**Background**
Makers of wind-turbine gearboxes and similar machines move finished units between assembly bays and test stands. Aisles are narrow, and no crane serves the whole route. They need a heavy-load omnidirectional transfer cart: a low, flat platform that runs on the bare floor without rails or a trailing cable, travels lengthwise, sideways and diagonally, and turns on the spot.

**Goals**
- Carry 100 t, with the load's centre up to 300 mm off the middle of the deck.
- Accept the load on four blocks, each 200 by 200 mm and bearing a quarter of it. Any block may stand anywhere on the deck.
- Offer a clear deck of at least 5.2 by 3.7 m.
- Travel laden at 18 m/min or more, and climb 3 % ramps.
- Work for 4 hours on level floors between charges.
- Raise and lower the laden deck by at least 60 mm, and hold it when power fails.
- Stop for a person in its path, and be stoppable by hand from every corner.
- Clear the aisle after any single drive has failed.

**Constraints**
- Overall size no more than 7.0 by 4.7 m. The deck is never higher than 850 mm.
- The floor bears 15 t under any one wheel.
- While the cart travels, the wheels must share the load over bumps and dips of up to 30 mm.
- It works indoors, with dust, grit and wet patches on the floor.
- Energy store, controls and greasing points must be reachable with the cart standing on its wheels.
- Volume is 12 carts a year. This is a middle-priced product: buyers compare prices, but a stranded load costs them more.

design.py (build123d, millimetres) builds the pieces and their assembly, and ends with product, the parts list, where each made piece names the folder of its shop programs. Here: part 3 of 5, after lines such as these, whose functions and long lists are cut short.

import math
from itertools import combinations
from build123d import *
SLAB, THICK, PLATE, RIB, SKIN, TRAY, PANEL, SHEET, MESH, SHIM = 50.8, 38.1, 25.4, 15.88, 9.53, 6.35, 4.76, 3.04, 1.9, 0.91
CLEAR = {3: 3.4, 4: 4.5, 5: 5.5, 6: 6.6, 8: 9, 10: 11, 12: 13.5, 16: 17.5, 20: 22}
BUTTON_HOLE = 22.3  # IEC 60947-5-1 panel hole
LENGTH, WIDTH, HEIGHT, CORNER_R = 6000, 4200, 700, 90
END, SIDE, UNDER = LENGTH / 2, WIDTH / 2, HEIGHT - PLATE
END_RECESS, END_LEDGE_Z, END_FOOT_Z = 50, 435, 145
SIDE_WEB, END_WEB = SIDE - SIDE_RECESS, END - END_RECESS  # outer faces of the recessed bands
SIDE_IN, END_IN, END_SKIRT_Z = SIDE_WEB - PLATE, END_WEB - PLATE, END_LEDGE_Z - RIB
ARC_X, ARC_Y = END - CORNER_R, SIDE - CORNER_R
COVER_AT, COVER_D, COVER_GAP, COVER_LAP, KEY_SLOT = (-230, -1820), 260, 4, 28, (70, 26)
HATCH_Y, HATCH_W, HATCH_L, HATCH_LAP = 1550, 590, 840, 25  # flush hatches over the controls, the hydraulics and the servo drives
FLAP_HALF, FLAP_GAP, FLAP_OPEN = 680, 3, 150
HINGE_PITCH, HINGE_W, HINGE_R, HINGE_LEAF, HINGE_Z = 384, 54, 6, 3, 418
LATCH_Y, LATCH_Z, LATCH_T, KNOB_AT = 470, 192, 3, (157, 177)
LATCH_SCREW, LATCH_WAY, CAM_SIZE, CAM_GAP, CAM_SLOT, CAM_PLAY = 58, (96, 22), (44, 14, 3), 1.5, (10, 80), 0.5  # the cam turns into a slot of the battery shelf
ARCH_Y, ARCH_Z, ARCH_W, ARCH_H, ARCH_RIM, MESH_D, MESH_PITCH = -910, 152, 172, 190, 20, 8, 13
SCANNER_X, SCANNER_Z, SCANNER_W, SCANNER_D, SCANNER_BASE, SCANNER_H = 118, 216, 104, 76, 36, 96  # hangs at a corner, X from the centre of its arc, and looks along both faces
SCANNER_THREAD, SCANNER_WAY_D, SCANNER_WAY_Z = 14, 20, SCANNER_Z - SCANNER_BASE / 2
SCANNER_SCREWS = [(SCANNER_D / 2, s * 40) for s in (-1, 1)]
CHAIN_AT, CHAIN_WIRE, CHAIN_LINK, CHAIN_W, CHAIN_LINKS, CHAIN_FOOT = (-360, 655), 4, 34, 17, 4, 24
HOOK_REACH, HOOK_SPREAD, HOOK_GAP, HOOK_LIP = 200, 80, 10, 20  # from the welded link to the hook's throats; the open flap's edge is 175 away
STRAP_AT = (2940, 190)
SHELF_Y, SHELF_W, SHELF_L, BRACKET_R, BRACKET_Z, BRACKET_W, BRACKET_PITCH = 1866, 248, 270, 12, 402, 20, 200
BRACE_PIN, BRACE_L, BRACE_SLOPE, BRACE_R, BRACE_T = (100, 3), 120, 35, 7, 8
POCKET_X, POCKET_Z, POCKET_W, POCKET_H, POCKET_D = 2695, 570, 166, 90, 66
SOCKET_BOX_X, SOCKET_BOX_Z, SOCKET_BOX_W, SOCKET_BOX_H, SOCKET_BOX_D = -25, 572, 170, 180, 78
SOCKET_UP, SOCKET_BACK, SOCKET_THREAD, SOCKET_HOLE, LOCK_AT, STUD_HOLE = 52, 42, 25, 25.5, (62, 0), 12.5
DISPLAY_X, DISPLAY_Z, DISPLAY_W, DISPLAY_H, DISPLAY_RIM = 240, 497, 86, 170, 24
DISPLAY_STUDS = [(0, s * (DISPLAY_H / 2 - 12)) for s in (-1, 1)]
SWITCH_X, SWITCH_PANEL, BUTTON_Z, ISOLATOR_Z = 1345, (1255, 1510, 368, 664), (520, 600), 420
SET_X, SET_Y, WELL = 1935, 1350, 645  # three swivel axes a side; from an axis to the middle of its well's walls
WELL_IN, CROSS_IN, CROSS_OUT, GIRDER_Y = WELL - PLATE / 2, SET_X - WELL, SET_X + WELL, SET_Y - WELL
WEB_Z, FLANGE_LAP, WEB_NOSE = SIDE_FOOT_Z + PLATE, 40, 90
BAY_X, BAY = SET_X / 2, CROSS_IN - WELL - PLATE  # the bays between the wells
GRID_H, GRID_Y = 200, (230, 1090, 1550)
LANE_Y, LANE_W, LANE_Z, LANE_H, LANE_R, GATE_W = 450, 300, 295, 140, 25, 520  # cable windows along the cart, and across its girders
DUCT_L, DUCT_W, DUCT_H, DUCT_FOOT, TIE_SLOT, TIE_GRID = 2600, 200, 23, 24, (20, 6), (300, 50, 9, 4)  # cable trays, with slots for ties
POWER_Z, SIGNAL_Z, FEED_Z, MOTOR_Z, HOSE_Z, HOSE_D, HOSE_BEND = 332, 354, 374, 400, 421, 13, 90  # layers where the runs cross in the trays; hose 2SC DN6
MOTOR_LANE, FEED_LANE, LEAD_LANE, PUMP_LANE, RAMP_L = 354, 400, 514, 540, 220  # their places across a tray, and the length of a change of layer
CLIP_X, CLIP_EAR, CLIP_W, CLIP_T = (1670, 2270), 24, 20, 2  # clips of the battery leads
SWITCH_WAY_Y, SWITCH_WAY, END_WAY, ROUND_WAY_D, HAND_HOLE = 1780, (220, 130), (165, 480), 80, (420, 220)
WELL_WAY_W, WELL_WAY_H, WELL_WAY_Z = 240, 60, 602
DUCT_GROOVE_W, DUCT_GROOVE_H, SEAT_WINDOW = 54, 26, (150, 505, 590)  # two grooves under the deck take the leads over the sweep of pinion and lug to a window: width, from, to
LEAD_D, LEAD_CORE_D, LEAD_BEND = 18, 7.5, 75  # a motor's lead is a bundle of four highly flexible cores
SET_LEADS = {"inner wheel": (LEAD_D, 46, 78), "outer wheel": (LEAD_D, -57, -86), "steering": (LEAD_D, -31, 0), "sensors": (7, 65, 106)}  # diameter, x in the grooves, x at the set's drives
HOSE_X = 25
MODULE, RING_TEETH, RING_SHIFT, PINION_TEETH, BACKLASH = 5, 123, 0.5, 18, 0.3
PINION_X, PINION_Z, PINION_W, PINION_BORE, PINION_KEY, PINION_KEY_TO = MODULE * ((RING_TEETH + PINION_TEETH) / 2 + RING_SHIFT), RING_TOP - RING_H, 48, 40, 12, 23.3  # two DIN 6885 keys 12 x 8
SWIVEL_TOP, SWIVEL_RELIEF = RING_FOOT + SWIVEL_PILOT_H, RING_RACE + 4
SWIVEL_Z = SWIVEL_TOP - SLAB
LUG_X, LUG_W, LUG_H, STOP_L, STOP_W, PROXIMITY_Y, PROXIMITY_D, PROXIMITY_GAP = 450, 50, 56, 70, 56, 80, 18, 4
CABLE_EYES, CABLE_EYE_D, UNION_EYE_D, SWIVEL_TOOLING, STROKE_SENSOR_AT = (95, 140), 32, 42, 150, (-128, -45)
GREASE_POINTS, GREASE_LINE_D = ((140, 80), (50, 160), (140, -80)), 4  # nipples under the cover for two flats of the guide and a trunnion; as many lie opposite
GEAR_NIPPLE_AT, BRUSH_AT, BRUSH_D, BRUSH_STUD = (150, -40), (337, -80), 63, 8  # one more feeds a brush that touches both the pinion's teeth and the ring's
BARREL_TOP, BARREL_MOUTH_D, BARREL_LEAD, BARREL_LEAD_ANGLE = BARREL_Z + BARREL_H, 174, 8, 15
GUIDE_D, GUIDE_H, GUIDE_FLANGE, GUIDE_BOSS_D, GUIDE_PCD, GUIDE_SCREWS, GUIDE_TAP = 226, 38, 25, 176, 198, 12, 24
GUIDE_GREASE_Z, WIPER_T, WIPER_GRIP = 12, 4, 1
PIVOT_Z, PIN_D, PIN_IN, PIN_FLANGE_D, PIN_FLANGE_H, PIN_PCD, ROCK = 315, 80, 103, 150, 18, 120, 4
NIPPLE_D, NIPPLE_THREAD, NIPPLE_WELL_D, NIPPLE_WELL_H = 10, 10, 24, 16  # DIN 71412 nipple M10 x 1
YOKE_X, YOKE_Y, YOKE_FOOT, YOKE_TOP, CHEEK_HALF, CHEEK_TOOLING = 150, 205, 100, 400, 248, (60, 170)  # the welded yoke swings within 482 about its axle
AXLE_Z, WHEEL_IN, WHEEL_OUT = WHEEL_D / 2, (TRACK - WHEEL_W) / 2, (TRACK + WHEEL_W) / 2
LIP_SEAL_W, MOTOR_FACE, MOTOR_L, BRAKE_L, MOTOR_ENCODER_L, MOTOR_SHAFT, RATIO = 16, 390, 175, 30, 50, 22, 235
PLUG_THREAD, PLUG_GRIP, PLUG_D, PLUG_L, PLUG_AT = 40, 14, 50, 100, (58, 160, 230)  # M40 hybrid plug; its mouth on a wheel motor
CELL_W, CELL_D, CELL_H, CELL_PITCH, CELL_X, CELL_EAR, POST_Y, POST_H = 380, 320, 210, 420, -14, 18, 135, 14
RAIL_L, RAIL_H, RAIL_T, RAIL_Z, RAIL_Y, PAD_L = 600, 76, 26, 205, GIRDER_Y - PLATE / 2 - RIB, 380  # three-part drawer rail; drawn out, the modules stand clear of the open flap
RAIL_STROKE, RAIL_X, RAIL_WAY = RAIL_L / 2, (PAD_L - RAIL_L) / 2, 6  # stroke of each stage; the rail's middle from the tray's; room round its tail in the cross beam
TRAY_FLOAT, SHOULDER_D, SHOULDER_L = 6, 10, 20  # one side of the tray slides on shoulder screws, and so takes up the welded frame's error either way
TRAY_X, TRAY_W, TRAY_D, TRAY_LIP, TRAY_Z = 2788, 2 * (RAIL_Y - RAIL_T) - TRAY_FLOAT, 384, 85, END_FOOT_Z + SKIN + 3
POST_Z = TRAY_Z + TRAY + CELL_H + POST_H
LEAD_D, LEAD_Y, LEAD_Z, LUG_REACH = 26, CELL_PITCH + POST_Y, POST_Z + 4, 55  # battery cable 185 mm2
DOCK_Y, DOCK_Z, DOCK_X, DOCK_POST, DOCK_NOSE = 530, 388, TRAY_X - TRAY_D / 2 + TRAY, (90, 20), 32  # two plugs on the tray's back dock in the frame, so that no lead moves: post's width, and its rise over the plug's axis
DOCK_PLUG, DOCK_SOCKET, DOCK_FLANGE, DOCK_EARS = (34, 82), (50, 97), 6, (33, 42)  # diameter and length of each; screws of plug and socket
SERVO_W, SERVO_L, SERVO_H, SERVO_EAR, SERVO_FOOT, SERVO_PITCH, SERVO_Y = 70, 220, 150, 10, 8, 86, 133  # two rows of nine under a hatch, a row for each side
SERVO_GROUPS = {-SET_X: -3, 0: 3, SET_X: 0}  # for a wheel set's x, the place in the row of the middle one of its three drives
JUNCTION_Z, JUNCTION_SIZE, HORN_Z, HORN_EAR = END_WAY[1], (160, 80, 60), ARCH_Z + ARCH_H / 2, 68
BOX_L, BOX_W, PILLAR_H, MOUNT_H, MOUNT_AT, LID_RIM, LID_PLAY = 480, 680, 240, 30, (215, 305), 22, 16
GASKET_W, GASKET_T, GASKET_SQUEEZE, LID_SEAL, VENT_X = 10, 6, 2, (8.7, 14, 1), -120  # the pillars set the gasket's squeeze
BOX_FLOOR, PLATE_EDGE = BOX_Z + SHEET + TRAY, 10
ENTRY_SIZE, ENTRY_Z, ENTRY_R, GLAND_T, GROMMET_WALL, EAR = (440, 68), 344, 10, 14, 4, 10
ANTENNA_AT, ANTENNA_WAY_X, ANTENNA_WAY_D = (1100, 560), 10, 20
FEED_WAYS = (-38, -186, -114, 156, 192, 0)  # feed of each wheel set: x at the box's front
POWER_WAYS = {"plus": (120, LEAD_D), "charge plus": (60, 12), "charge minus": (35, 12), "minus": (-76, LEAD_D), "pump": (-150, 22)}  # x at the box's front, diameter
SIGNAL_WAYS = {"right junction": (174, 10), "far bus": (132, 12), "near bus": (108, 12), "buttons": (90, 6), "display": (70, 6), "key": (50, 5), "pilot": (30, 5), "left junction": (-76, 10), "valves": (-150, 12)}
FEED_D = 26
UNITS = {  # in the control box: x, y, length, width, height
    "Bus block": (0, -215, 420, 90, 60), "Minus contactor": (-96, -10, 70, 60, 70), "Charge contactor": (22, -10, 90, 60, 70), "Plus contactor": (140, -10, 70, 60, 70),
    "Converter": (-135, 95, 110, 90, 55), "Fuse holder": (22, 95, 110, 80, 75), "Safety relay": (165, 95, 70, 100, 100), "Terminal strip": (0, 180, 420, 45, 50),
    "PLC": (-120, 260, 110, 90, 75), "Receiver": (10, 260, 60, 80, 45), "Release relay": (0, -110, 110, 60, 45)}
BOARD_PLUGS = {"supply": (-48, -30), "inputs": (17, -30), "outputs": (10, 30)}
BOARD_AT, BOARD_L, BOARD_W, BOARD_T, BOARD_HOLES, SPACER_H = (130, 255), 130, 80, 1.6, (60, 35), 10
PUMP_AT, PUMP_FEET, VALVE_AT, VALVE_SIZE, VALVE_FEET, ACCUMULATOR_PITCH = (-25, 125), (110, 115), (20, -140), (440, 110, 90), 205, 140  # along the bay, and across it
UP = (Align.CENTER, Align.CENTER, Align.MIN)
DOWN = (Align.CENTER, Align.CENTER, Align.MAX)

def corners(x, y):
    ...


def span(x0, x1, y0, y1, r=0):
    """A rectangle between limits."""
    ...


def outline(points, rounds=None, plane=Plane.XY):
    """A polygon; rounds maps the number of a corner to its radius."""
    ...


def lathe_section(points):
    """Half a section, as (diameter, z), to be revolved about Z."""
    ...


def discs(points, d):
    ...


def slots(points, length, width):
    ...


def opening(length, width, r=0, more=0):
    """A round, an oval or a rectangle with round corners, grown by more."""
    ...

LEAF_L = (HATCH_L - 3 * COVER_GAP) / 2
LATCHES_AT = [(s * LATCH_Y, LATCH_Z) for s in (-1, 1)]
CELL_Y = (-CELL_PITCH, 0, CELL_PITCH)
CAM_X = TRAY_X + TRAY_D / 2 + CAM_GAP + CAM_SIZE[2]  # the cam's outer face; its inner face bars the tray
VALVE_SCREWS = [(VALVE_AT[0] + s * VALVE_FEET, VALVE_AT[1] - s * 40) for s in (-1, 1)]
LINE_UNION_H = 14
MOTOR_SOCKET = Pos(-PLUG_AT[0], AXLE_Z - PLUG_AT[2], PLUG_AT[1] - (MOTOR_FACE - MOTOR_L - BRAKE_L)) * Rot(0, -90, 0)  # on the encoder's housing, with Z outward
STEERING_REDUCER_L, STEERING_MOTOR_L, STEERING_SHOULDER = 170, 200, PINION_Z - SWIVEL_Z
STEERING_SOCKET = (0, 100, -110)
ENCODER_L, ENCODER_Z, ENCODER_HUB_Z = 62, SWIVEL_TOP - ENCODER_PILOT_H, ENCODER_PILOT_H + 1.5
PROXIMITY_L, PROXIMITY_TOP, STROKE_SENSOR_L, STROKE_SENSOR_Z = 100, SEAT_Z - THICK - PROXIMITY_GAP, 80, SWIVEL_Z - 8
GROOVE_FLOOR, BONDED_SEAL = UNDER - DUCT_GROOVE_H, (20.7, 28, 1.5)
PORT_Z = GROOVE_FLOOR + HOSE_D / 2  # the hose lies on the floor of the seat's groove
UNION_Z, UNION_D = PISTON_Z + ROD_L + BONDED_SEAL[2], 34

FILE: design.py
def cased_unit(length, width, height, t=4, hole=CLEAR[5]):
    """A case on a foot with an ear at each end."""
    with BuildPart(mode=Mode.PRIVATE) as p:
        extrude(span(-length / 2, length / 2, -width / 2, width / 2, 3), amount=height)
        extrude(span(-length / 2 - 2 * EAR + 3, length / 2 + 2 * EAR - 3, -12, 12, 3), amount=t)
        with Locations(*[(s * (length / 2 + EAR), 0) for s in (-1, 1)]):
            Hole(hole / 2)
    return p.part


def make_terminal_unit(name):
    """Controller, relay, converter or strip, with a row of terminals along each top edge."""
    length, width, height = UNITS[name][2:]
    with BuildPart() as p:
        add(cased_unit(length, width, height))
        with Locations(*[(0, s * width / 2, height) for s in (-1, 1)]):
            Box(length, 16, 12, align=DOWN, mode=Mode.SUBTRACT)
    return p.part


def make_stud_unit(name, pitch):
    """A contactor, with two power studs."""
    length, width, height = UNITS[name][2:]
    with BuildPart() as p:
        add(cased_unit(length, width, height - 12))
        with Locations(*[(s * pitch / 2, 0) for s in (-1, 1)]):
            Cylinder(20 / 2, height, align=UP)
    return p.part


def make_junction_box():
    with BuildPart() as p:
        add(cased_unit(JUNCTION_SIZE[1], JUNCTION_SIZE[0], JUNCTION_SIZE[2], hole=CLEAR[6]))
    return p.part


HORN_L = 230


def make_horn():
    with BuildPart() as p:
        revolve(lathe_section([(0, 0), (100, 0), (100, 90), (60, 110), (130, HORN_L), (124, HORN_L), (50, 110), (0, 110)]), Axis.Z)
        extrude(slots([(0, 0)], 2 * HORN_EAR + 24, 30), amount=4)
        with Locations((-HORN_EAR, 0), (HORN_EAR, 0)):
            Cylinder(CLEAR[6] / 2, 4, align=UP, mode=Mode.SUBTRACT)
    return p.part


def make_spacer(d, across, height, stud, thread):
    with BuildPart() as p:
        with BuildSketch():
            RegularPolygon(across / 2, 6, major_radius=False)
        extrude(amount=height)
        Cylinder(d / 2, stud, align=DOWN)
        with Locations((0, 0, height)):
            Hole(d / 2, thread)
    return p.part


def make_rubber_mount():
    with BuildPart() as p:
        Cylinder(40 / 2, MOUNT_H, align=UP)
        Cylinder(8 / 2, 9, align=DOWN)
        with Locations((0, 0, MOUNT_H)):
            Hole(8 / 2, 12)
    return p.part


def make_grommet(length, width, wall, r=0):
    """Edge strip round an opening, about the middle of the wall."""
    with BuildPart() as p:
        extrude(opening(length, width, r), amount=wall / 2, both=True)
        for s in (-1, 1):
            extrude(Plane.XY.offset(s * wall / 2) * opening(length, width, r, 3), amount=s * 2)
        extrude(opening(length, width, r, -2 * GROMMET_WALL), amount=wall + 2, both=True, mode=Mode.SUBTRACT)
    return p.part


def make_well_grommet():
    """Grips each lead of a wheel set, so that the swivel doesn't draw it through the seat."""
    with BuildPart() as p:
        add(make_grommet(WELL_WAY_W, WELL_WAY_H, PLATE))
        extrude(opening(WELL_WAY_W, WELL_WAY_H), amount=PLATE / 2, both=True)
        for d, x, *_ in (*SET_LEADS.values(), (HOSE_D, HOSE_X)):
            with Locations((-x, 0)):
                Hole(d / 2)
    return p.part


def make_lid_gasket():
    """Unsqueezed, its glued face on Z = 0."""
    with BuildPart() as p:
        extrude(opening(BOX_L - SHEET, BOX_W - SHEET, 1, GASKET_W - 1), amount=-GASKET_T)
        Box(BOX_L - SHEET - GASKET_W - 1, BOX_W - SHEET - GASKET_W - 1, GASKET_T, align=DOWN, mode=Mode.SUBTRACT)
    return p.part


def make_vent_plug():
    with BuildPart() as p:
        with BuildSketch():
            RegularPolygon(17 / 2, 6, major_radius=False)
        extrude(amount=7)
        Cylinder(12 / 2, 7, align=DOWN)
    return p.part


GLAND_WAYS = [(x, z - ENTRY_Z, d) for z, ways in ((POWER_Z, [*POWER_WAYS.values(), *[(x, FEED_D) for x in FEED_WAYS]]), (SIGNAL_Z, SIGNAL_WAYS.values())) for x, d in ways]


def make_gland_plate(length, width, r, ways):
    """Snaps into an opening of the control box, with Z outward; each cable is gripped in a hole of its own."""
    with BuildPart() as p:
        extrude(opening(length, width, r), amount=-SHEET)
        extrude(opening(length, width, r, 8), amount=GLAND_T)
        extrude(Plane.XY.offset(-SHEET) * opening(length, width, r, 3), amount=-2)
        for x, y, d in ways:
            with Locations((x, y)):
                Hole(d / 2)
    return p.part


def make_lead_clip():
    """A cushioned P-clip about its screw, on Z = 0; the lead runs along X."""
    eye = (-CLIP_EAR, POWER_Z - LANE_Z - DUCT_H)
    with BuildPart() as p:
        with BuildSketch(Plane.YZ):
            add(discs([eye], LEAD_D + 2 * CLIP_T))
            add(span(-CLIP_EAR, 6, 0, CLIP_T))
            add(span(-2 * CLIP_EAR, 0, -CLIP_T, 0), mode=Mode.SUBTRACT)
            add(discs([eye], LEAD_D), mode=Mode.SUBTRACT)
        extrude(amount=CLIP_W / 2, both=True)
        Hole(CLEAR[5] / 2)
    return p.part


def make_antenna():
    with BuildPart() as p:
        Cylinder(50 / 2, 14, align=UP)
        fillet(p.edges().sort_by(Axis.Z)[-1], 8)
        Cylinder(12 / 2, 16, align=DOWN)
    return p.part


PUMP_H, PUMP_AXIS, PUMP_MOTOR_L, PUMP_MOTOR_D, TANK_L, TANK_W = 270, 125, 270, 170, 330, 200


def make_power_unit():
    """Motor, pump block and tank in line."""
    with BuildPart() as p:
        extrude(span(-PUMP_FEET[0] - 20, PUMP_FEET[0] + 20, -PUMP_FEET[1] - 20, PUMP_FEET[1] + 20, 8), amount=8)
        Box(90, PUMP_MOTOR_D + 10, PUMP_H - 20, align=UP)
        with BuildSketch(Plane.YZ):
            add(discs([(0, PUMP_AXIS)], PUMP_MOTOR_D))
        extrude(amount=-45 - PUMP_MOTOR_L)
        extrude(Plane.YZ.offset(45) * span(-TANK_W / 2, TANK_W / 2, 20, PUMP_H - 20, 25), amount=TANK_L)
        with Locations((280, 0, PUMP_H - 20)):
            Cylinder(45 / 2, 20, align=UP)  # filler and breather
        with Locations(*corners(*PUMP_FEET)):
            Hole(CLEAR[8] / 2)
    return p.part


ACCUMULATORS_AT = [(k * ACCUMULATOR_PITCH, 0) for k in (-1, 0, 1)]


def make_valve_block():
    length, width, height = VALVE_SIZE
    with BuildPart() as p:
        Box(length, width, height, align=UP)
        with BuildSketch(Plane.XZ.offset(width / 2)):  # solenoids
            add(discs([(k * 60, height / 2) for k in range(-3, 4)], 45))
        extrude(amount=60)
        with Locations(*[(x, y, height) for x, y in ACCUMULATORS_AT]):
            Hole(22 / 2, 18)
        with Locations(*[(x - VALVE_AT[0], y - VALVE_AT[1], height) for x, y in VALVE_SCREWS]):
            CounterBoreHole(CLEAR[8] / 2, 15 / 2, height - 16)
    return p.part


def make_accumulator():
    with BuildPart() as p:
        revolve(outline([(0, -14), (11, -14), (11, 0), (20, 0), (20, 22), (61, 22), (61, 160), (14, 160), (14, 178), (0, 178)], {5: 38, 6: 44}, Plane.XZ), Axis.Z)
    return p.part


def make_stop_button():
    """The panel's face on Z = 0."""
    with BuildPart() as p:
        revolve(outline([(0, -40), (9, -40), (9, -16), (11, -16), (11, 0), (15, 0), (15, 12), (9, 12), (9, 20), (20, 20), (20, 32), (0, 32)], {10: 8}, Plane.XZ), Axis.Z)
    return p.part


GUARD_T, GUARD_H = 1.5, 18  # the ring ends under the button's head, which a flat palm strikes


def make_stop_guard():
    with BuildPart() as p:
        revolve(lathe_section([(BUTTON_HOLE, 0), (56, 0), (70, GUARD_H), (67, GUARD_H), (53.5, GUARD_T), (BUTTON_HOLE, GUARD_T)]), Axis.Z)
    return p.part


def make_push_button():
    with BuildPart() as p:
        revolve(lathe_section([(0, -40), (18, -40), (18, -16), (22, -16), (22, GUARD_T), (50, GUARD_T), (50, 8), (46, 10), (0, 10)]), Axis.Z)
    return p.part


def make_button_collar():
    with BuildPart() as p:
        revolve(lathe_section([(BUTTON_HOLE, 0), (68, 0), (68, 8), (64, 11), (52, 11), (52, GUARD_T), (BUTTON_HOLE, GUARD_T)]), Axis.Z)
    return p.part


ISOLATOR_D = 84


def make_isolator():
    """Behind the panel, whose back is Z = 0."""
    with BuildPart() as p:
        extrude(span(-34, 34, -34, 34, 10), amount=-ISOLATOR_D)
        Hole(22 / 2, 16)
    return p.part


def make_isolator_lever():
    with BuildPart() as p:
        Cylinder(22 / 2, 16, align=DOWN)
        Cylinder(44 / 2, 22, align=UP)
        with BuildSketch(Plane.XY.offset(14)):
            add(slots([(58, 0)], 140, 20))
        extrude(amount=14)
    return p.part


def make_display():
    with BuildPart() as p:
        extrude(span(-DISPLAY_W / 2, DISPLAY_W / 2, -DISPLAY_H / 2, DISPLAY_H / 2, 5), amount=14)
        extrude(Plane.XY.offset(14) * span(8 - DISPLAY_W / 2, DISPLAY_W / 2 - 8, 20 - DISPLAY_H / 2, DISPLAY_H / 2 - 10, 2), amount=-1, mode=Mode.SUBTRACT)
        Cylinder(20 / 2, 20, align=DOWN)
        with Locations(*DISPLAY_STUDS):
            Cylinder(5 / 2, 10, align=UP, mode=Mode.SUBTRACT)
    return p.part


SOCKET_IN = 14


def make_socket():
    with BuildPart() as p:
        Cylinder(46 / 2, 26, align=UP)
        chamfer(p.edges().sort_by(Axis.Z)[-1], 4)
        Cylinder(SOCKET_THREAD / 2, SOCKET_IN, align=DOWN)
    return p.part


def make_key_switch():
    with BuildPart() as p:
        Cylinder(22 / 2, 7, align=UP)
        Box(3, 16, 20, align=UP)
        Cylinder(12 / 2, 24, align=DOWN)
    return p.part


def make_scanner_base():
    """Its back on X = 0, its foot on Z = 0."""
    half = SCANNER_W / 2
    with BuildPart() as p:
        extrude(outline([(0, -half), (SCANNER_D, -half), (SCANNER_D, half), (0, half)], {1: 12, 2: 12}), amount=SCANNER_BASE)
        with Locations(*SCANNER_SCREWS):
            Cylinder(6 / 2, SCANNER_THREAD, align=UP, mode=Mode.SUBTRACT)
    return p.part


def make_scanner_window():
    with BuildPart() as p:
        with Locations((SCANNER_D / 2, 0, SCANNER_BASE)):
            Cone(SCANNER_D / 2 - 6, SCANNER_D / 2 - 1, SCANNER_H - SCANNER_BASE, align=UP)
    return p.part


def make_fixed_leaf():
    """About its pin, which runs along Y; +X is outward. The bar stops the flap where the chain's hook holds it."""
    r, half = HINGE_R, HINGE_W / 2
    with BuildPart() as p:
        Cylinder(r, HINGE_W, rotation=(90, 0, 0))
        extrude(Plane.XZ * Rot(0, 0, FLAP_OPEN - 90) * span(0, 2 * r, -HINGE_LEAF, 2), amount=half, both=True)
        extrude(Plane.XZ * span(-r, HINGE_LEAF - r, 1.2, END_LEDGE_Z - HINGE_Z), amount=half, both=True)
        Cylinder(r + 0.3, half + 0.4, rotation=(90, 0, 0), mode=Mode.SUBTRACT)
        Cylinder(r / 2, HINGE_W, rotation=(90, 0, 0))
    return p.part


def make_moving_leaf():
    r, half = HINGE_R, HINGE_W / 2
    with BuildPart() as p:
        Cylinder(r, half, rotation=(90, 0, 0))
        extrude(Plane.XZ * span(-r, HINGE_LEAF - r, -r - 1, -2), amount=half / 2, both=True)
        extrude(Plane.XZ * span(-r, HINGE_LEAF - r, -26, -r), amount=half, both=True)
        Cylinder(r / 2 + 0.05, HINGE_W, rotation=(90, 0, 0), mode=Mode.SUBTRACT)
    return p.part


BRACE_FOOT = (BRACE_PIN[0] - BRACE_L * math.cos(math.radians(BRACE_SLOPE)), BRACE_PIN[1] - BRACE_L * math.sin(math.radians(BRACE_SLOPE)))
BRACE_FOLD = 180 - BRACE_SLOPE + math.degrees(math.asin((BRACKET_R - BRACE_PIN[1] - BRACE_R) / BRACE_L))

def make_bracket_post():
    """About its pivot, which runs along Y; +X is outward."""
    r = BRACKET_R
    with BuildPart() as p:
        extrude(Plane.XZ * span(-r, r, -84, -2), amount=BRACKET_W / 2, both=True)
        Cylinder(r - 0.5, BRACKET_W, rotation=(90, 0, 0))
        Cylinder(5, BRACKET_W / 2 + 8.3, rotation=(-90, 0, 0), align=UP)
        with Locations((0, BRACKET_W / 2 + 8.3, 0)):
            Cylinder(8, 3, rotation=(-90, 0, 0), align=UP)
        with BuildSketch(Plane.XZ.offset(-BRACKET_W / 2)):  # seat of the brace
            add(span(BRACE_FOOT[0] - BRACE_R, r, -84, -45))
            add(discs([BRACE_PIN], 2 * (BRACE_L + BRACE_R) + 0.04), mode=Mode.INTERSECT)
        extrude(amount=BRACE_T + 0.5, mode=Mode.SUBTRACT)
    return p.part


def make_bracket_arm():
    r = BRACKET_R
    with BuildPart() as p:
        with BuildSketch(Plane.XZ.offset(-BRACKET_W / 2)):
            Circle(r - 0.5)
            Polygon((0, 0.5 - r), (40, 0.5 - r), (SHELF_L - 50, r - 8), (SHELF_L - 50, r), (0, r), align=None)
            Circle(5.03, mode=Mode.SUBTRACT)
        extrude(amount=-8.3)
        extrude(Plane.XZ.offset(-BRACKET_W / 2) * discs([BRACE_PIN], 8), amount=BRACE_T + 0.1)
        extrude(Plane.XZ.offset(BRACE_T + 0.1 - BRACKET_W / 2) * discs([BRACE_PIN], 12), amount=2)
    return p.part


def make_bracket_brace():
    with BuildPart() as p:
        with BuildSketch(Plane.XZ.offset(0.05 - BRACKET_W / 2)):
            SlotCenterPoint([(a + b) / 2 for a, b in zip(BRACE_PIN, BRACE_FOOT)], BRACE_PIN, 2 * BRACE_R)
            add(discs([BRACE_PIN], 8.06), mode=Mode.SUBTRACT)
        extrude(amount=BRACE_T)
    return p.part


def make_flap_latch():
    with BuildPart() as p:
        extrude(span(-65, 65, -15, 15, 4), amount=LATCH_T)
        Cylinder(20 / 2, 12, align=DOWN)
        Hole(12.06 / 2)
        with Locations((-LATCH_SCREW, 0), (LATCH_SCREW, 0)):
            Hole(CLEAR[4] / 2)
    return p.part


def make_latch_handle():
    """With its cam, which points down when it is shut."""
    length, width, t = CAM_SIZE
    cam = END - CAM_X
    with BuildPart() as p:
        revolve(lathe_section([(0, -cam), (12, -cam), (12, -14), (15, -14), (15, -12.1), (12, -12.1), (12, LATCH_T + 0.1), (18, LATCH_T + 0.1), (18, 16), (0, 16)]), Axis.Z)
        extrude(Plane.XY.offset(-cam) * Rot(0, 0, -90) * slots([(length / 2 - width / 4, 0)], length + width / 2, width), amount=-t)
        extrude(Plane.YZ * discs([(0, 10)], 10), amount=48, both=True)
    return p.part


def make_flap_knob():
    with BuildPart() as p:
        revolve(lathe_section([(0, -11), (6, -11), (6, 0), (14, 0), (12, 10), (26, 14), (26, 20), (20, 23), (0, 23)]), Axis.Z)
    return p.part


def make_flap_chain():
    """The flap's stay. It hangs from an eye that is welded to the web, at X = 0; the two claws of its hook go over the edge of the open flap,
    whose weight draws that edge into their throats."""
    wire, link, pitch = CHAIN_WIRE, CHAIN_LINK, CHAIN_LINK - 2 * CHAIN_WIRE + 1
    x, r = link - CHAIN_W / 2, HOOK_GAP / 2
    crown, knee = wire / 2 - CHAIN_LINKS * pitch, r - HOOK_REACH
    hanging = [(Plane.YZ if k % 2 else Plane.XZ).rotated((90 * (k % 2), 90 * (1 - k % 2), 0)) for k in range(CHAIN_LINKS)]
    with BuildPart() as p:
        extrude(Plane.YZ * opening(CHAIN_FOOT, CHAIN_FOOT, wire), amount=wire - 1)
        for place in (Pos(link / 2 + 0.5, 0, 0), *[Pos(x + wire, 0, wire / 2 - (k + 0.5) * pitch) * plane.location for k, plane in enumerate(hanging)]):
            with BuildSketch(Plane(place)):
                SlotOverall(link, CHAIN_W)
                SlotOverall(link - 2 * wire, CHAIN_W - 2 * wire, mode=Mode.SUBTRACT)
            extrude(amount=wire / 2, both=True)
        leg = [(wire, crown + wire), (HOOK_SPREAD / 2, knee + HOOK_LIP), (HOOK_SPREAD / 2, knee), (HOOK_SPREAD / 2 - wire, knee), (HOOK_SPREAD / 2 - wire, knee + HOOK_LIP - 1)]
        extrude(outline([*leg, (0, crown), *[(-y, z) for y, z in leg[::-1]]], plane=Plane.YZ.offset(x + wire)), amount=wire / 2, both=True)
        for s in (-1, 1):
            with BuildSketch(Plane.XZ.offset(s * (HOOK_SPREAD - wire) / 2)):
                with Locations((x + wire / 2 - r, knee)):
                    Circle(r + wire)
                    Circle(r, mode=Mode.SUBTRACT)
                    Rectangle(2 * (r + wire), r + wire, align=(Align.CENTER, Align.MIN), mode=Mode.SUBTRACT)
                    with Locations((-r, 0)):
                        Rectangle(wire, HOOK_LIP - r, align=(Align.MAX, Align.MIN))
            extrude(amount=wire / 2, both=True)
    return p.part


def make_earthing_strap():
    """Its eye at the origin, hanging along -Y; +X is outward."""
    drop = STRAP_AT[1] - 6
    with BuildPart() as p:
        with BuildLine() as path:
            FilletPolyline((0, -10, 7), (0, -drop, 7), (175, -drop, 7), radius=105)
        with BuildSketch(Plane.XZ.offset(10)):
            add(discs([(0, 7)], 10))
        sweep(path=path.line)
        extrude(span(-11, 11, -24, 11, 5), amount=4)
        Cylinder(CLEAR[8] / 2, 4, align=UP, mode=Mode.SUBTRACT)
    return p.part


# ================================================================ places
def upright(x, y, heading):
    """A plate on edge: its X along the heading, its Y up."""
    return Pos(x, y, 0) * Rot(0, 0, heading) * Rot(90, 0, 0)


def on_end(x, y, z):
    """On the -X end, with Z outward."""
    return Pos(0, 0, z) * upright(-x, y, 270)


def off_end(x, y, z):
    """On the -X end, with X outward and Z up."""
    return Pos(-x, y, z) * Rot(0, 0, 180)


def each(frames, *places):
    return [frame * place for frame in frames for place in places]


def at(points, z, turn=Rot()):
    return [Pos(x, y, z) * turn for x, y in points]


FLIP = Rot(180, 0, 0)
HALVES = [Rot(), Rot(0, 0, 180)]  # the far side and the far end are the near ones turned round
NEAR = upright(0, -SIDE_WEB, 0)  # the near recessed band, with Z outward
SETS = each(HALVES, *[Pos(x, -SET_Y, 0) for x in (-SET_X, 0, SET_X)])  # Y toward the middle of the cart
SET_HALVES = each(SETS, *HALVES)
HUBS = each(SET_HALVES, Pos(0, 0, AXLE_Z) * Rot(-90, 0, 0))  # Z outward along the axle
TRUNNIONS = each(SET_HALVES, upright(0, 0, 90) * Pos(0, PIVOT_Z, 0))
IN_MESH = Rot(0, 0, 180 / PINION_TEETH)
STEERINGS, ENCODERS = each(SETS, Pos(PINION_X, 0, SWIVEL_Z)), each(SETS, Pos(-PINION_X, 0, ENCODER_Z))
ENCODER_TURN = Rot(0, 0, 5 * 360 / PINION_TEETH)  # the set screw faces the free side
SERVO_BAY = Pos(SET_X, 0, 0)
SERVOS = each([SERVO_BAY], *[Pos(k * SERVO_PITCH, s * SERVO_Y, LANE_Z) * HALVES[s < 0] for s in (-1, 1) for k in range(-4, 5)])
POCKETS = each(HALVES, *[NEAR * Pos(s * POCKET_X, POCKET_Z, -POCKET_D) for s in (-1, 1)])
BUTTONS = [NEAR * Pos(SWITCH_X, z, SHEET) for z in BUTTON_Z]
SOCKET_BOX = NEAR * Pos(SOCKET_BOX_X, SOCKET_BOX_Z, SOCKET_BOX_D) * FLIP
HINGES = each(HALVES, *[off_end(END + HINGE_R, (k - 1.5) * HINGE_PITCH, HINGE_Z) for k in range(4)])
LATCHES = each(HALVES, *[on_end(END, y, z) for y, z in LATCHES_AT])
LOOKOUTS = each(HALVES, Pos(-ARC_X, -ARC_Y, 0) * Rot(0, 0, 225))  # two opposite corners, with X outward
SCANNERS = each(LOOKOUTS, Pos(SCANNER_X, 0, SCANNER_Z) * FLIP)
BRACKETS = [off_end(END + BRACKET_R, SHELF_Y + s * BRACKET_PITCH / 2, BRACKET_Z) for s in (-1, 1)]
TRAYS = each(HALVES, off_end(TRAY_X, 0, 0))
RAILS = each(TRAYS, *[Pos(RAIL_X, s * RAIL_Y, RAIL_Z) * Rot(s * 90, 0, 0) for s in (-1, 1)])  # Z toward the tray; the second of a pair is the floating side's
PANS = each(TRAYS, Pos(0, -TRAY_FLOAT / 2, TRAY_Z))
PLUGS = each(HALVES, *[upright(-DOCK_X, s * DOCK_Y, 90) * Pos(0, DOCK_Z, 0) for s in (-1, 1)])  # Z toward the socket
DOCKS = each(HALVES, *[on_end(CROSS_OUT - PLATE / 2, s * DOCK_Y, DOCK_Z) for s in (-1, 1)])
CLIPS = each(HALVES, *[Pos(s * x, LEAD_LANE + CLIP_EAR, LANE_Z + DUCT_H) for x in CLIP_X for s in (-1, 1)])
PACKS = each(TRAYS, Pos(CELL_X, 0, 0))
POSTS = each(PACKS, *at([(0, y + s * POST_Y) for y in CELL_Y for s in (-1, 1)], POST_Z + PANEL))
LUGS = each(PACKS, *at([(0, -LEAD_Y), (0, LEAD_Y)], POST_Z, HALVES[1]))
BOX, STATION = Pos(BAY_X, HATCH_Y, 0), Pos(-BAY_X, HATCH_Y, 0) * Rot(0, 0, 90)  # controls and hydraulics, each under its hatch
HATCHES = [Pos(s * BAY_X, HATCH_Y, 0) for s in (-1, 1)] + [SERVO_BAY * Rot(0, 0, 90)]
LEAVES = each(HATCHES, *[Pos(0, s * (LEAF_L + COVER_GAP) / 2, 0) for s in (-1, 1)])
MOTOR_PLUGS = each(HUBS, Pos(0, 0, MOTOR_FACE - MOTOR_L - BRAKE_L) * MOTOR_SOCKET)
STEERING_PLUGS = each(STEERINGS, Pos(0, 0, -STEERING_REDUCER_L) * Pos(*STEERING_SOCKET))
SOCKETS = [SOCKET_BOX * Pos(-SOCKET_BOX_W / 2, s * SOCKET_UP, SOCKET_BACK) * Rot(0, -90, 0) for s in (-1, 1)]
OUTER_WALLS = each(HALVES, upright(-CROSS_OUT - PLATE / 2, 0, 270))
STRAP = upright(0, GIRDER_Y + PLATE / 2, 180) * Pos(*STRAP_AT, 0)
DECK_MID = HEIGHT - PLATE / 2
SHORT_BARS = [upright(s * BAY_X, y, 0) for s in (-1, 1) for y in (*GRID_Y[:2], *[-y for y in GRID_Y])]  # none under the hatches
SHORT_BARS += each(HATCHES[2:], *[upright(0, y - HATCH_Y, 0) for y in (GRID_Y[1], SIDE_IN + PLATE / 2)])  # with two long bars, they frame the servo drives' hatch
LONG_BARS = [upright(x, s * y, 0) for x, y in ((-SET_X, GRID_Y[0]), (0, GRID_Y[0]), (SET_X, (BAY + PLATE) / 2)) for s in (-1, 1)]
WAYS = {  # openings in the frame that cables pass, with Z toward the side that is reached
    "Well grommet": each(SETS, upright(0, WELL, 180) * Pos(0, WELL_WAY_Z, 0)),
    "Gate grommet": each([upright(-BAY_X, GIRDER_Y, 0), upright(BAY_X, GIRDER_Y, 0), upright(BAY_X, -GIRDER_Y, 180)], Pos(0, LANE_Z + LANE_H / 2, 0)),
    "Switch grommet": each([upright(WELL, -SWITCH_WAY_Y, 270), upright(CROSS_IN, -SWITCH_WAY_Y, 90)], Pos(0, ISOLATOR_Z, 0)),
    "Round grommet": each(HALVES, *[upright(-CROSS_OUT, s * END_WAY[0], 90) * Pos(0, END_WAY[1], 0) for s in (-1, 1)],
                          *[upright(-POCKET_X, s * y, 90 + s * 90) * Pos(0, POCKET_Z, 0) for y in (GIRDER_Y, SET_Y) for s in (-1, 1)])}

placed = {}


def copies(name, piece, places):
    made = [place * piece for place in places]
    placed.update({f"{name}-{k + 1}": copy for k, copy in enumerate(made)})
    return made


def all_of(*kinds):
    return [n for kind in kinds for n in placed if n.rpartition("-")[0] == kind]


def share(k, parts, *kinds):
    """The copies that belong to the k-th of so many like groups, counted from 0."""
    return [n for kind in kinds for names in [all_of(kind)] for n in names[k * len(names) // parts:(k + 1) * len(names) // parts]]


def seams(names):
    """A weld wherever two of these plates meet along an edge."""
    boxes = {n: placed[n].bounding_box(optimal=False) for n in names}
    laps = lambda a, b: sorted(min(p, q) - max(u, v) for p, q, u, v in zip(boxes[a].max, boxes[b].max, boxes[a].min, boxes[b].min))
    return [[a, b, "weld"] for a, b in combinations(names, 2) if (lap := laps(a, b))[0] > -0.3 and lap[1] > 3 and lap[2] > 30 and placed[a].distance_to(placed[b]) < 0.3]


def paired(first, second, how):
    """Joins each copy of the first kind to the copy of the second in its group."""
    a, b = all_of(first), all_of(second)
    return [[n, b[k * len(b) // len(a)], how] for k, n in enumerate(a)]


def point(place, x=0, y=0, z=0):
    return [round(v, 3) for v in (place * Pos(x, y, z)).position]


def way(place, x=0, y=0, z=0):
    return [round(a - b, 3) for a, b in zip(point(place, x, y, z), point(place))]


def cable(d, corners_, place=Pos(), finish="black rubber", bend=None):
    """A cable along straight runs with round bends; a body's name among the corners holds for those that follow."""
    body, stops = "frame", []
    for c in corners_:
        if isinstance(c, str):
            body = c
        else:
            stops.append((body, Vector(point(place, *c))))
    legs = [b[1] - a[1] for a, b in zip(stops, stops[1:])]
    needs = [0, *((bend or 3.5 * d) * math.tan(math.radians(a.get_angle(b)) / 2) for a, b in zip(legs, legs[1:])), 0]
    through = [(*stops[0], legs[0])]
    for k in range(1, len(legs)):
        cut = needs[k] * min(1, *((legs[i].length - 2) / (needs[i] + needs[i + 1]) for i in (k - 1, k)))
        through += [(stops[k][0], stops[k][1] - legs[k - 1].normalized() * cut, legs[k - 1]), (stops[k][0], stops[k][1] + legs[k].normalized() * cut, legs[k])]
    through.append((*stops[-1], legs[-1]))
    return {"d": d, "finish": finish, "through": [[b, [round(v, 1) for v in p], [round(v, 3) for v in t.normalized()]] for b, p, t in through]}


def cores(lead):
    """A motor's three phases and its cable for brake and encoder lie side by side along the lead, without a common sheath."""
    last = Vector(lead["through"][0][2])
    across, sections = Plane((0, 0, 0), z_dir=last).x_dir, []
    for body, spot, heading in lead["through"]:
        ahead = Vector(heading)
        across, last = across - (last + ahead) * across.dot(ahead) / (1 + last.dot(ahead)), ahead  # the bundle follows each bend untwisted
        sections.append((body, Plane(spot, across, ahead).location, heading))
    return [lead | {"d": LEAD_CORE_D, "through": [[body, point(section, x, y), heading] for body, section, heading in sections]} for x, y in corners(LEAD_CORE_D / 2, LEAD_CORE_D / 2)]


def coil(r, first, last, z0, z1):
    """Corners of a slack loop round the swivel axis."""
    n = round(abs(last - first) / 45)
    return [(r * math.cos(a := math.radians(first + (last - first) * k / n)), r * math.sin(a), z0 + (z1 - z0) * k / n) for k in range(n + 1)]


def seat_way(x, d):
    """From the grommet in the well's wall up through the seat's window, onto the floor of a groove."""
    return [(x, WELL_IN - 32, WELL_WAY_Z), (x, SEAT_WINDOW[1] + 32, GROOVE_FLOOR + d / 2)]


def drives_of(k):
    """The x of the middle one of a set's drives, and the side of their row."""
    x, y, _ = point(SETS[k])
    return SET_X + SERVO_GROUPS[round(x)] * SERVO_PITCH, math.copysign(1, y)


def set_lead(k, name):
    """From a servo drive along the tray to a wheel set's seat, in the set's coordinates."""
    (d, x, start), (middle, s), place = SET_LEADS[name], drives_of(k), SETS[k]
    here, there = middle - s * start, point(place, x)[0]
    bundle = sum(lead[0] + 1 for lead in SET_LEADS.values())
    lane = s * (MOTOR_LANE + bundle * (abs(there) < WELL) + sum(other + 1 for other, _, at_drive in SET_LEADS.values() if s * at_drive > s * start) + d / 2)
    along = [(WELL, lane, MOTOR_Z), (WELL - RAMP_L, lane, LANE_Z + DUCT_H + d / 2), (there, lane, LANE_Z + DUCT_H + d / 2)] * (there < WELL)
    run = [(here, s * (SERVO_Y + SERVO_L / 2), MOTOR_Z), (here, lane, MOTOR_Z), *along, (there, lane, WELL_WAY_Z)]
    return [*[point(place.inverse(), *spot) for spot in run], *seat_way(x, d)]


def set_cables(k):
    """From the three servo drives through the seat's grooves and the slewing ring to the motors and sensors."""
    swivel, yoke, (ex, ey), (px, py, pz) = f"swivel {k + 1}", f"yoke {k + 1}", CABLE_EYES, PLUG_AT
    gap, bight, tail = SWIVEL_Z - 34, SWIVEL_Z - 80, ENCODER_Z - ENCODER_L
    plugs, steering = tail - 30, (PINION_X, STEERING_SOCKET[1], SWIVEL_Z - STEERING_REDUCER_L + STEERING_SOCKET[2] + PLUG_L)
    feed = lambda name, y: [*set_lead(k, name), (SET_LEADS[name][1], y, GROOVE_FLOOR + SET_LEADS[name][0] / 2)]
    # a wheel motor's lead hangs in a bight outside the yoke, which follows the suspension and the rocker
    motor = lambda s: [(-s * ex, s * ey, bight), (-s * 400, s * py, bight), yoke, (-s * 400, s * py, pz), (-s * (px + PLUG_L), s * py, pz)]
    leads = [[*feed("inner wheel", 135), *coil(125, 25, -155, 660, 660), swivel, (-ex, ey, 615), *motor(1)],
             [*feed("outer wheel", 150), *coil(165, 160, 245, 640, 640), swivel, (ex, -ey, 670), *motor(-1)],
             [*feed("steering", 65), *coil(110, 195, 325, 630, 605), swivel, (ex, ey, 640), (ex, ey, bight), (*steering[:2], bight), steering]]
    runs = [(7, [*feed("sensors", 145), *coil(185, 40, -140, 620, 640), swivel, (-ex, -ey - 4, 565), (-ex, -ey - 4, gap), (-300, -ey, gap), (-PINION_X, -70, plugs), (-PINION_X, -16, plugs), (-PINION_X, -16, tail)], "green rubber", 60),
            (4, [swivel, (*STROKE_SENSOR_AT, STROKE_SENSOR_Z + STROKE_SENSOR_L), (*STROKE_SENSOR_AT, 600), (-ex, 6 - ey, 600), (-ex, 6 - ey, gap + 14), (-280, -80, gap + 14), (-310, 0, plugs), (16 - PINION_X, 0, plugs), (16 - PINION_X, 0, tail)], "green rubber")]
    # a grease line drops from its nipple, and swings out in a bight to its union on the guide cap or a trunnion pin
    guide, port, pin = GUIDE_D / 2 + LINE_UNION_H, BARREL_TOP + GUIDE_GREASE_Z, YOKE_X + THICK + PIN_FLANGE_H - NIPPLE_WELL_H + LINE_UNION_H
    bights = ((f"cylinder {k + 1}", (215, 80), (215, 0, port), (guide, 0, port)), (f"cylinder {k + 1}", (50, 230), (0, 230, port), (0, guide, port)), (yoke, (265, -100), (265, 0, PIVOT_Z), (pin, 0, PIVOT_Z)))
    for s in (-1, 1):
        runs += [(5, [swivel, (-LUG_X, s * PROXIMITY_Y, PROXIMITY_TOP - PROXIMITY_L), (-LUG_X, s * PROXIMITY_Y, plugs), (-LUG_X + 25, s * 6, plugs), (-PINION_X - 16, s * 6, plugs), (-PINION_X - 16, s * 6, tail)], "yellow rubber")]
        for spot, (body, out, *ends) in zip(GREASE_POINTS, bights):
            line = [(s * x, s * y, z) for x, y, z in ((*spot, SWIVEL_TOP - 5.5), (*spot, gap - 8), (*out, gap - 20), *ends)]
            runs.append((GREASE_LINE_D, [swivel, *line[:3], body, *line[3:]], "white plastic"))
    # the brush's line runs under the swivel plate, below the heads of the ring's inner screws
    runs.append((GREASE_LINE_D, [swivel, (*GEAR_NIPPLE_AT, SWIVEL_TOP - 5.5), *[(*spot, SWIVEL_Z - 24) for spot in (GEAR_NIPPLE_AT, (270, -84), BRUSH_AT)], (*BRUSH_AT, SWIVEL_TOP - BRUSH_STUD)], "white plastic"))
    return [core for run in leads for core in cores(cable(LEAD_D, run, SETS[k], "orange rubber", LEAD_BEND))] + [cable(d, run, SETS[k], *more) for d, run, *more in runs]


def terminal(name, dx=0, dy=0):
    x, y, _, _, height = UNITS[name]
    return (BAY_X + x + dx, HATCH_Y + y + dy, BOX_FLOOR + height)


def over(spot, z):
    return (*spot[:2], z)


def hoop(d, a, b, z, finish="blue rubber"):
    return cable(d, [a, over(a, z), over(b, z), b], finish=finish)


def power_out(x):
    return [spot := terminal("Bus block", x, -22), over(spot, POWER_Z)]


def signal_out(x):
    return [spot := terminal("Terminal strip", x, -8), over(spot, SIGNAL_Z)]


def stud_out(name, way_name):
    x, y, z = terminal(name)
    return [spot := (BAY_X + POWER_WAYS[way_name][0], y, z), over(spot, POWER_Z)]


def lead(s, side, back=False):
    """Along a tray, through its two clips and up to a battery socket."""
    tail = CROSS_OUT - PLATE / 2 - DOCK_SOCKET[1]
    return [(s * x, side * y, z) for x, y, z in ((CLIP_X[1] + 45, LEAD_LANE, POWER_Z), (tail - 35, DOCK_Y, DOCK_Z), (tail, DOCK_Y, DOCK_Z))][::-1 if back else 1]


def set_trunks():
    """Feeds and buses from the control box to the servo drives, and the hose from the valve block to each wheel set."""
    runs, end, top = [], SERVO_Y + SERVO_L / 2, LANE_Z + SERVO_H
    for k, x in enumerate(FEED_WAYS):
        middle, s = drives_of(k)
        lane, rise = s * (FEED_LANE + 30 + (middle - SET_X) / SERVO_PITCH * 10), HATCH_Y - BOX_W / 2 - 60
        runs.append(cable(FEED_D, [*power_out(x), (BAY_X + x, rise, POWER_Z), (BAY_X + x, rise - RAMP_L, FEED_Z), (BAY_X + x, lane, FEED_Z), (middle, lane, FEED_Z), (middle, s * end, FEED_Z)], finish="red rubber"))
        runs += [hoop(12, (middle, s * (SERVO_Y + 50 + 25 * side), top), (middle + side * SERVO_PITCH, s * (SERVO_Y + 50 + 25 * side), top), top + 50, "red rubber") for side in (-1, 1)]  # flat twin links
    for s, name in ((-1, "near bus"), (1, "far bus")):
        (x, d), row = SIGNAL_WAYS[name], [SET_X + k * SERVO_PITCH for k in range(-4, 5)]
        runs.append(cable(d, [*signal_out(x), (BAY_X + x, s * FEED_LANE, SIGNAL_Z), (row[0], s * FEED_LANE, SIGNAL_Z), (row[0], s * end, SIGNAL_Z)], finish="purple rubber"))
        runs += [hoop(d, (a, y := s * (SERVO_Y - 30 - 40 * (k % 2)), top), (a + SERVO_PITCH, y, top), top + 50, "purple rubber") for k, a in enumerate(row[:-1])]
    for k, (n, side, out) in enumerate(((5, 1, 0), (0, -1, 0), (1, -1, 1), (2, -1, 0), (3, 1, 0), (4, 1, 1))):
        port, lane = point(STATION * Pos(*VALVE_AT, WEB_Z), -VALVE_SIZE[0] / 2, 16 * (2.5 - k), 25 + 40 * (k % 2)), side * (LEAD_LANE + 16 * out)
        well = [point(SETS[n], *p) for p in (*seat_way(HOSE_X, HOSE_D), (HOSE_X, 160, PORT_Z), (0, 70, PORT_Z), (0, UNION_D / 2, PORT_Z))]
        runs.append(cable(HOSE_D, [port, (port[0], port[1] - 110, port[2]), (port[0], GIRDER_Y + 150, HOSE_Z), (port[0], lane, HOSE_Z), (well[0][0], lane, HOSE_Z), (well[0][0], lane, WELL_WAY_Z), *well], bend=HOSE_BEND))
    return runs


def end_cables(s):
    """From the control box to one end's junction box, and from there to its fittings and its battery."""
    place, tray, pack_x = HALVES[s > 0], f"tray {1 + (s > 0)}", TRAY_X + CELL_X
    hub_x, cell_top, tail, nose = CROSS_OUT + PLATE / 2 + 42, POST_Z - POST_H, CROSS_OUT - PLATE / 2 - DOCK_SOCKET[1], DOCK_X + TRAY
    enter = lambda side, z: [(s * (tail - 40), side * END_WAY[0], z), (s * (tail - 40), side * END_WAY[0], JUNCTION_Z), (s * hub_x, side * END_WAY[0], JUNCTION_Z), (s * hub_x, side * JUNCTION_SIZE[0] / 2, JUNCTION_Z)]
    leave = lambda side, dz: [(-hub_x, side * JUNCTION_SIZE[0] / 2, JUNCTION_Z + 28 + dz), (-hub_x, side * 300, JUNCTION_Z + 28 + dz), (-POCKET_X, side * 550, POCKET_Z + dz)]
    x, d = SIGNAL_WAYS["right junction" if s > 0 else "left junction"]
    runs = [cable(d, [*signal_out(x), (BAY_X + x, PUMP_LANE - 6, SIGNAL_Z), (s * 2200, PUMP_LANE - 6, SIGNAL_Z), *enter(1, SIGNAL_Z)], finish="grey rubber")]
    for side in (-1, 1):  # stop buttons, and the pack's leads from its end posts to its plugs
        runs.append(cable(6, [*leave(side, 0), (-POCKET_X, side * (SIDE_WEB - POCKET_D + SHEET + GUARD_T - 40), POCKET_Z)], place, "yellow rubber"))
        runs.append(cable(LEAD_D, [tray, *[(LUG_REACH + dx - pack_x, side * LEAD_Y, LEAD_Z) for dx in (0, 30)], *[(-nose - dx, side * DOCK_Y, DOCK_Z) for dx in (24, 0)]], place))
    runs.append(cable(6, [*leave(-1, -12), (-POCKET_X, -800, POCKET_Z - 12), (-hub_x, ARCH_Y, 420), (-hub_x, ARCH_Y, HORN_Z + 50)], place, "grey rubber"))
    runs.append(cable(6, [*leave(-1, 8), (-POCKET_X, -1400, POCKET_Z + 8), (-2800, -1500, POCKET_Z + 8), *[point(LOOKOUTS[0], reach, 0, SCANNER_WAY_Z) for reach in (-60, SCANNER_X)]], place, "green rubber"))
    # battery managers: from module to module, and through the pilot contacts of the near plug to the junction box
    runs += [cable(5, [tray, *[(-pack_x - 120, y + dy, cell_top + dz) for dy, dz in ((150, 0), (150, 20), (270, 20), (270, 0))]], place, "purple rubber") for y in CELL_Y[:2]]
    runs.append(cable(5, [tray, (s * (pack_x - 120), 30 - DOCK_Y, cell_top), (s * (pack_x - 120), 30 - DOCK_Y, LEAD_Z), (s * nose, 16 - DOCK_Y, LEAD_Z)], finish="purple rubber"))
    runs.append(cable(5, [(s * tail, 20 - DOCK_Y, DOCK_Z + 8), (s * (tail - 40), 20 - DOCK_Y, DOCK_Z + 8), *enter(-1, DOCK_Z + 8)], finish="purple rubber"))
    return runs


def supply_cables():
    """The two packs in series, through the isolator to the contactors; and the leads of the near side's fittings."""
    back, button_back, turn_y, gate_y = ISOLATOR_D - SIDE_WEB, 40 - SIDE_WEB - SHEET, -SWITCH_WAY_Y, -GIRDER_Y - 150
    plus_x, minus_x, feed_x = BAY_X + POWER_WAYS["plus"][0], BAY_X + POWER_WAYS["minus"][0], BAY_X + 190
    isolator = lambda x, z, dx, y: [(x, gate_y, z), (x, gate_y - 500, ISOLATOR_Z - 15), (x, y, ISOLATOR_Z - 15), (SWITCH_X + dx, y, ISOLATOR_Z - 15), (SWITCH_X + dx, back, ISOLATOR_Z - 15)]

    def to_near_bay(start, y, z):
        """Across the cart, and up to the window in a cross beam."""
        x, _, level = start[-1]
        return [*start, (x, gate_y, level), (x, gate_y - 500, z), (x, y, z)]

    def to_front(start, lane, z, x, web, end_z):
        """On into the middle well, and along the back of the side web."""
        return [*to_near_bay(start, lane, z), (WELL - 20 - web, lane, z), (WELL - 20 - web, web - SIDE_WEB, z), (x + 200, web - SIDE_WEB, end_z), (x, web - SIDE_WEB, end_z)]

    socket = lambda up, x: [(x, SOCKET_BACK - SOCKET_BOX_D - SIDE_WEB, SOCKET_BOX_Z + up), (SOCKET_BOX_X - SOCKET_BOX_W / 2 + SOCKET_IN, SOCKET_BACK - SOCKET_BOX_D - SIDE_WEB, SOCKET_BOX_Z + up)]
    signal = lambda name: signal_out(SIGNAL_WAYS[name][0])
    key_x, low, high = SOCKET_BOX_X + LOCK_AT[0], ISOLATOR_Z - 15, ISOLATOR_Z + 25
    return [
        cable(LEAD_D, [*lead(-1, 1, back=True), *[(x, LEAD_LANE, z) for x, z in ((WELL - RAMP_L, POWER_Z), (WELL, MOTOR_Z), (CROSS_IN, MOTOR_Z), (CROSS_IN + RAMP_L, POWER_Z))], *lead(1, 1)]),
        cable(LEAD_D, [*stud_out("Minus contactor", "minus"), (minus_x, -LEAD_LANE, POWER_Z), *lead(-1, -1)]),
        cable(LEAD_D, [*lead(1, -1, back=True), (feed_x, -LEAD_LANE, POWER_Z), *isolator(feed_x, POWER_Z, 17, turn_y + 40)], finish="red rubber"),
        cable(LEAD_D, [*stud_out("Plus contactor", "plus"), *isolator(plus_x, POWER_Z, -17, turn_y)], finish="red rubber"),
        cable(12, [*to_front(stud_out("Charge contactor", "charge plus"), turn_y - 20, low, SOCKET_BOX_X, 58, SOCKET_BOX_Z - SOCKET_UP), *socket(-SOCKET_UP, SOCKET_BOX_X)], finish="red rubber"),
        cable(12, [*to_front(stud_out("Charge contactor", "charge minus"), turn_y + 10, low, SOCKET_BOX_X - 10, 74, SOCKET_BOX_Z + SOCKET_UP), *socket(SOCKET_UP, SOCKET_BOX_X - 10)]),
        cable(5, [*to_front(signal("pilot"), turn_y + 20, high, SOCKET_BOX_X - 35, 88, SOCKET_BOX_Z - SOCKET_UP + 10), *socket(10 - SOCKET_UP, SOCKET_BOX_X - 35)], finish="grey rubber"),
        cable(5, [*to_front(signal("key"), turn_y, high, key_x, 46, SOCKET_BOX_Z), (key_x, 24 - SIDE_WEB - SOCKET_BOX_D, SOCKET_BOX_Z)], finish="grey rubber"),
        cable(6, [*to_front(signal("display"), turn_y - 20, high, DISPLAY_X, 40, DISPLAY_Z), (DISPLAY_X, 20 - SIDE_WEB - SHEET, DISPLAY_Z)], finish="green rubber"),
        cable(6, [*to_near_bay(signal("buttons"), turn_y - 30, high), (SWITCH_X, turn_y - 30, high), (SWITCH_X, button_back + 50, BUTTON_Z[0]), (SWITCH_X, button_back, BUTTON_Z[0])], finish="grey rubber"),
        cable(5, [(SWITCH_X, button_back, BUTTON_Z[1]), (SWITCH_X, button_back + 30, BUTTON_Z[1]), (SWITCH_X, button_back + 30, BUTTON_Z[0] + 6), (SWITCH_X, button_back, BUTTON_Z[0] + 6)], finish="grey rubber")]

def box_cables():
    """Inside the control box, and from it to the antenna and the hydraulic station."""
    board = lambda plug: (BAY_X + BOARD_AT[0] + BOARD_PLUGS[plug][0], HATCH_Y + BOARD_AT[1] + BOARD_PLUGS[plug][1], BOX_FLOOR + SPACER_H + BOARD_T + 12)
    inside = lambda x, y, z: (BAY_X + x, HATCH_Y + y, z)
    pump, block = (STATION * Pos(*spot, WEB_Z) for spot in (PUMP_AT, VALVE_AT))
    motor, coils, aerial = point(pump, -45 - PUMP_MOTOR_L, 0, PUMP_AXIS), point(block, -202, -VALVE_SIZE[1] / 2 - 40, VALVE_SIZE[2] / 2), terminal("Receiver", 0, 25)
    (pump_x, pump_d), (valve_x, valve_d), stud_z, reach = POWER_WAYS["pump"], SIGNAL_WAYS["valves"], terminal("Plus contactor")[2] - 6, PUMP_AT[1] - VALVE_AT[1] - VALVE_SIZE[1] / 2
    return [
        # from the contactors to the bus
        hoop(LEAD_D, terminal("Plus contactor", 20), terminal("Bus block", 160, 22), POWER_Z - 4, "red rubber"),
        hoop(LEAD_D, terminal("Minus contactor", -20), terminal("Bus block", -116, 22), POWER_Z - 4, "black rubber"),
        # charger and converter, fused, ahead of the contactors
        hoop(12, terminal("Charge contactor", 25, 18), terminal("Fuse holder", 25, 5), 290, "red rubber"),
        hoop(12, terminal("Charge contactor", 0, 18), terminal("Fuse holder", 0, 5), 290, "black rubber"),
        cable(12, [inside(120, 0, stud_z), inside(120, 75, stud_z), inside(77, 75, stud_z)], finish="red rubber"),
        cable(12, [inside(-76, 0, stud_z), inside(-76, 75, stud_z), inside(-33, 75, stud_z)]),
        hoop(7, terminal("Fuse holder", -35, 20), terminal("Converter", 35, 20), 270, "red rubber"),
        # 24 V and signals
        hoop(7, terminal("Converter", 0, 25), terminal("Terminal strip", -135, 8), 255),
        hoop(8, terminal("Terminal strip", -100, 8), terminal("PLC", 20, -20), 275),
        hoop(8, terminal("Terminal strip", 145, 8), terminal("Safety relay", -20, 10), 300),
        hoop(7, terminal("Safety relay", 30, 38), board("supply"), 312, "red rubber"),
        hoop(6, terminal("PLC", 40, 25), board("inputs"), 285),
        hoop(8, board("outputs"), terminal("Terminal strip", 185, 8), 260),
        hoop(8, terminal("Release relay", -48, 0), terminal("Terminal strip", -48, -8), 252),
        hoop(5, terminal("Receiver", -20, 0), terminal("PLC", 40, 0), 265),
        hoop(5, terminal("Receiver", 20, -20), terminal("Safety relay", -10, 30), 375, "yellow rubber"),
        hoop(5, terminal("Safety relay", 0, -10), terminal("PLC", 0, 20), 345),
        hoop(4, terminal("PLC", -20, -20), terminal("Charge contactor", -32, 12), 300),
        hoop(4, terminal("Safety relay", 15, -35), inside(140, 14, stud_z - 6), 285, "yellow rubber"),
        hoop(4, terminal("Safety relay", -10, -35), inside(-96, 14, stud_z - 6), 310, "yellow rubber"),
        cable(5, [aerial, over(aerial, ENTRY_Z), (aerial[0], SIDE_IN - 50, ENTRY_Z), (ANTENNA_AT[0], SIDE_IN - 50, ANTENNA_AT[1]), (ANTENNA_AT[0], SIDE_WEB - 16, ANTENNA_AT[1])]),
        # pump, valves and pump relay; pressure and return lines
        cable(pump_d, [*power_out(pump_x), (BAY_X + pump_x, PUMP_LANE, POWER_Z), (motor[0], PUMP_LANE, POWER_Z), (motor[0], GIRDER_Y + 150, POWER_Z), (motor[0], motor[1] - 100, motor[2]), motor], finish="red rubber"),
        cable(valve_d, [*signal_out(valve_x), (BAY_X + valve_x, PUMP_LANE + 6, SIGNAL_Z), (coils[0], PUMP_LANE + 6, SIGNAL_Z), (coils[0], GIRDER_Y + 150, SIGNAL_Z), (coils[0], coils[1] - 100, coils[2]), coils], finish="grey rubber"),
        cable(5, [(-150, -PUMP_MOTOR_D / 2, PUMP_AXIS), (-150, -130, PUMP_AXIS), (-150, 30 - reach, 60), (-150, -reach, 60)], pump, "grey rubber"),
        cable(HOSE_D, [(0, -PUMP_MOTOR_D / 2 - 5, 60), (0, -reach, 60)], pump),
        cable(HOSE_D, [(180, -TANK_W / 2, 60), (180, -reach, 60)], pump)]


def step(names, come_from, travel, **more):
    return {"put": list(names), "from": list(come_from), "travel": travel, **more}


def singly(names, come_from, travel):
    return [step([n], come_from, travel) for n in names]


def group(name, steps, come_from, travel):
    return [{"group": name, "steps": steps}, step(["@" + name], come_from, travel)]


ABOVE, BELOW = (0, 0, 1), (0, 0, -1)
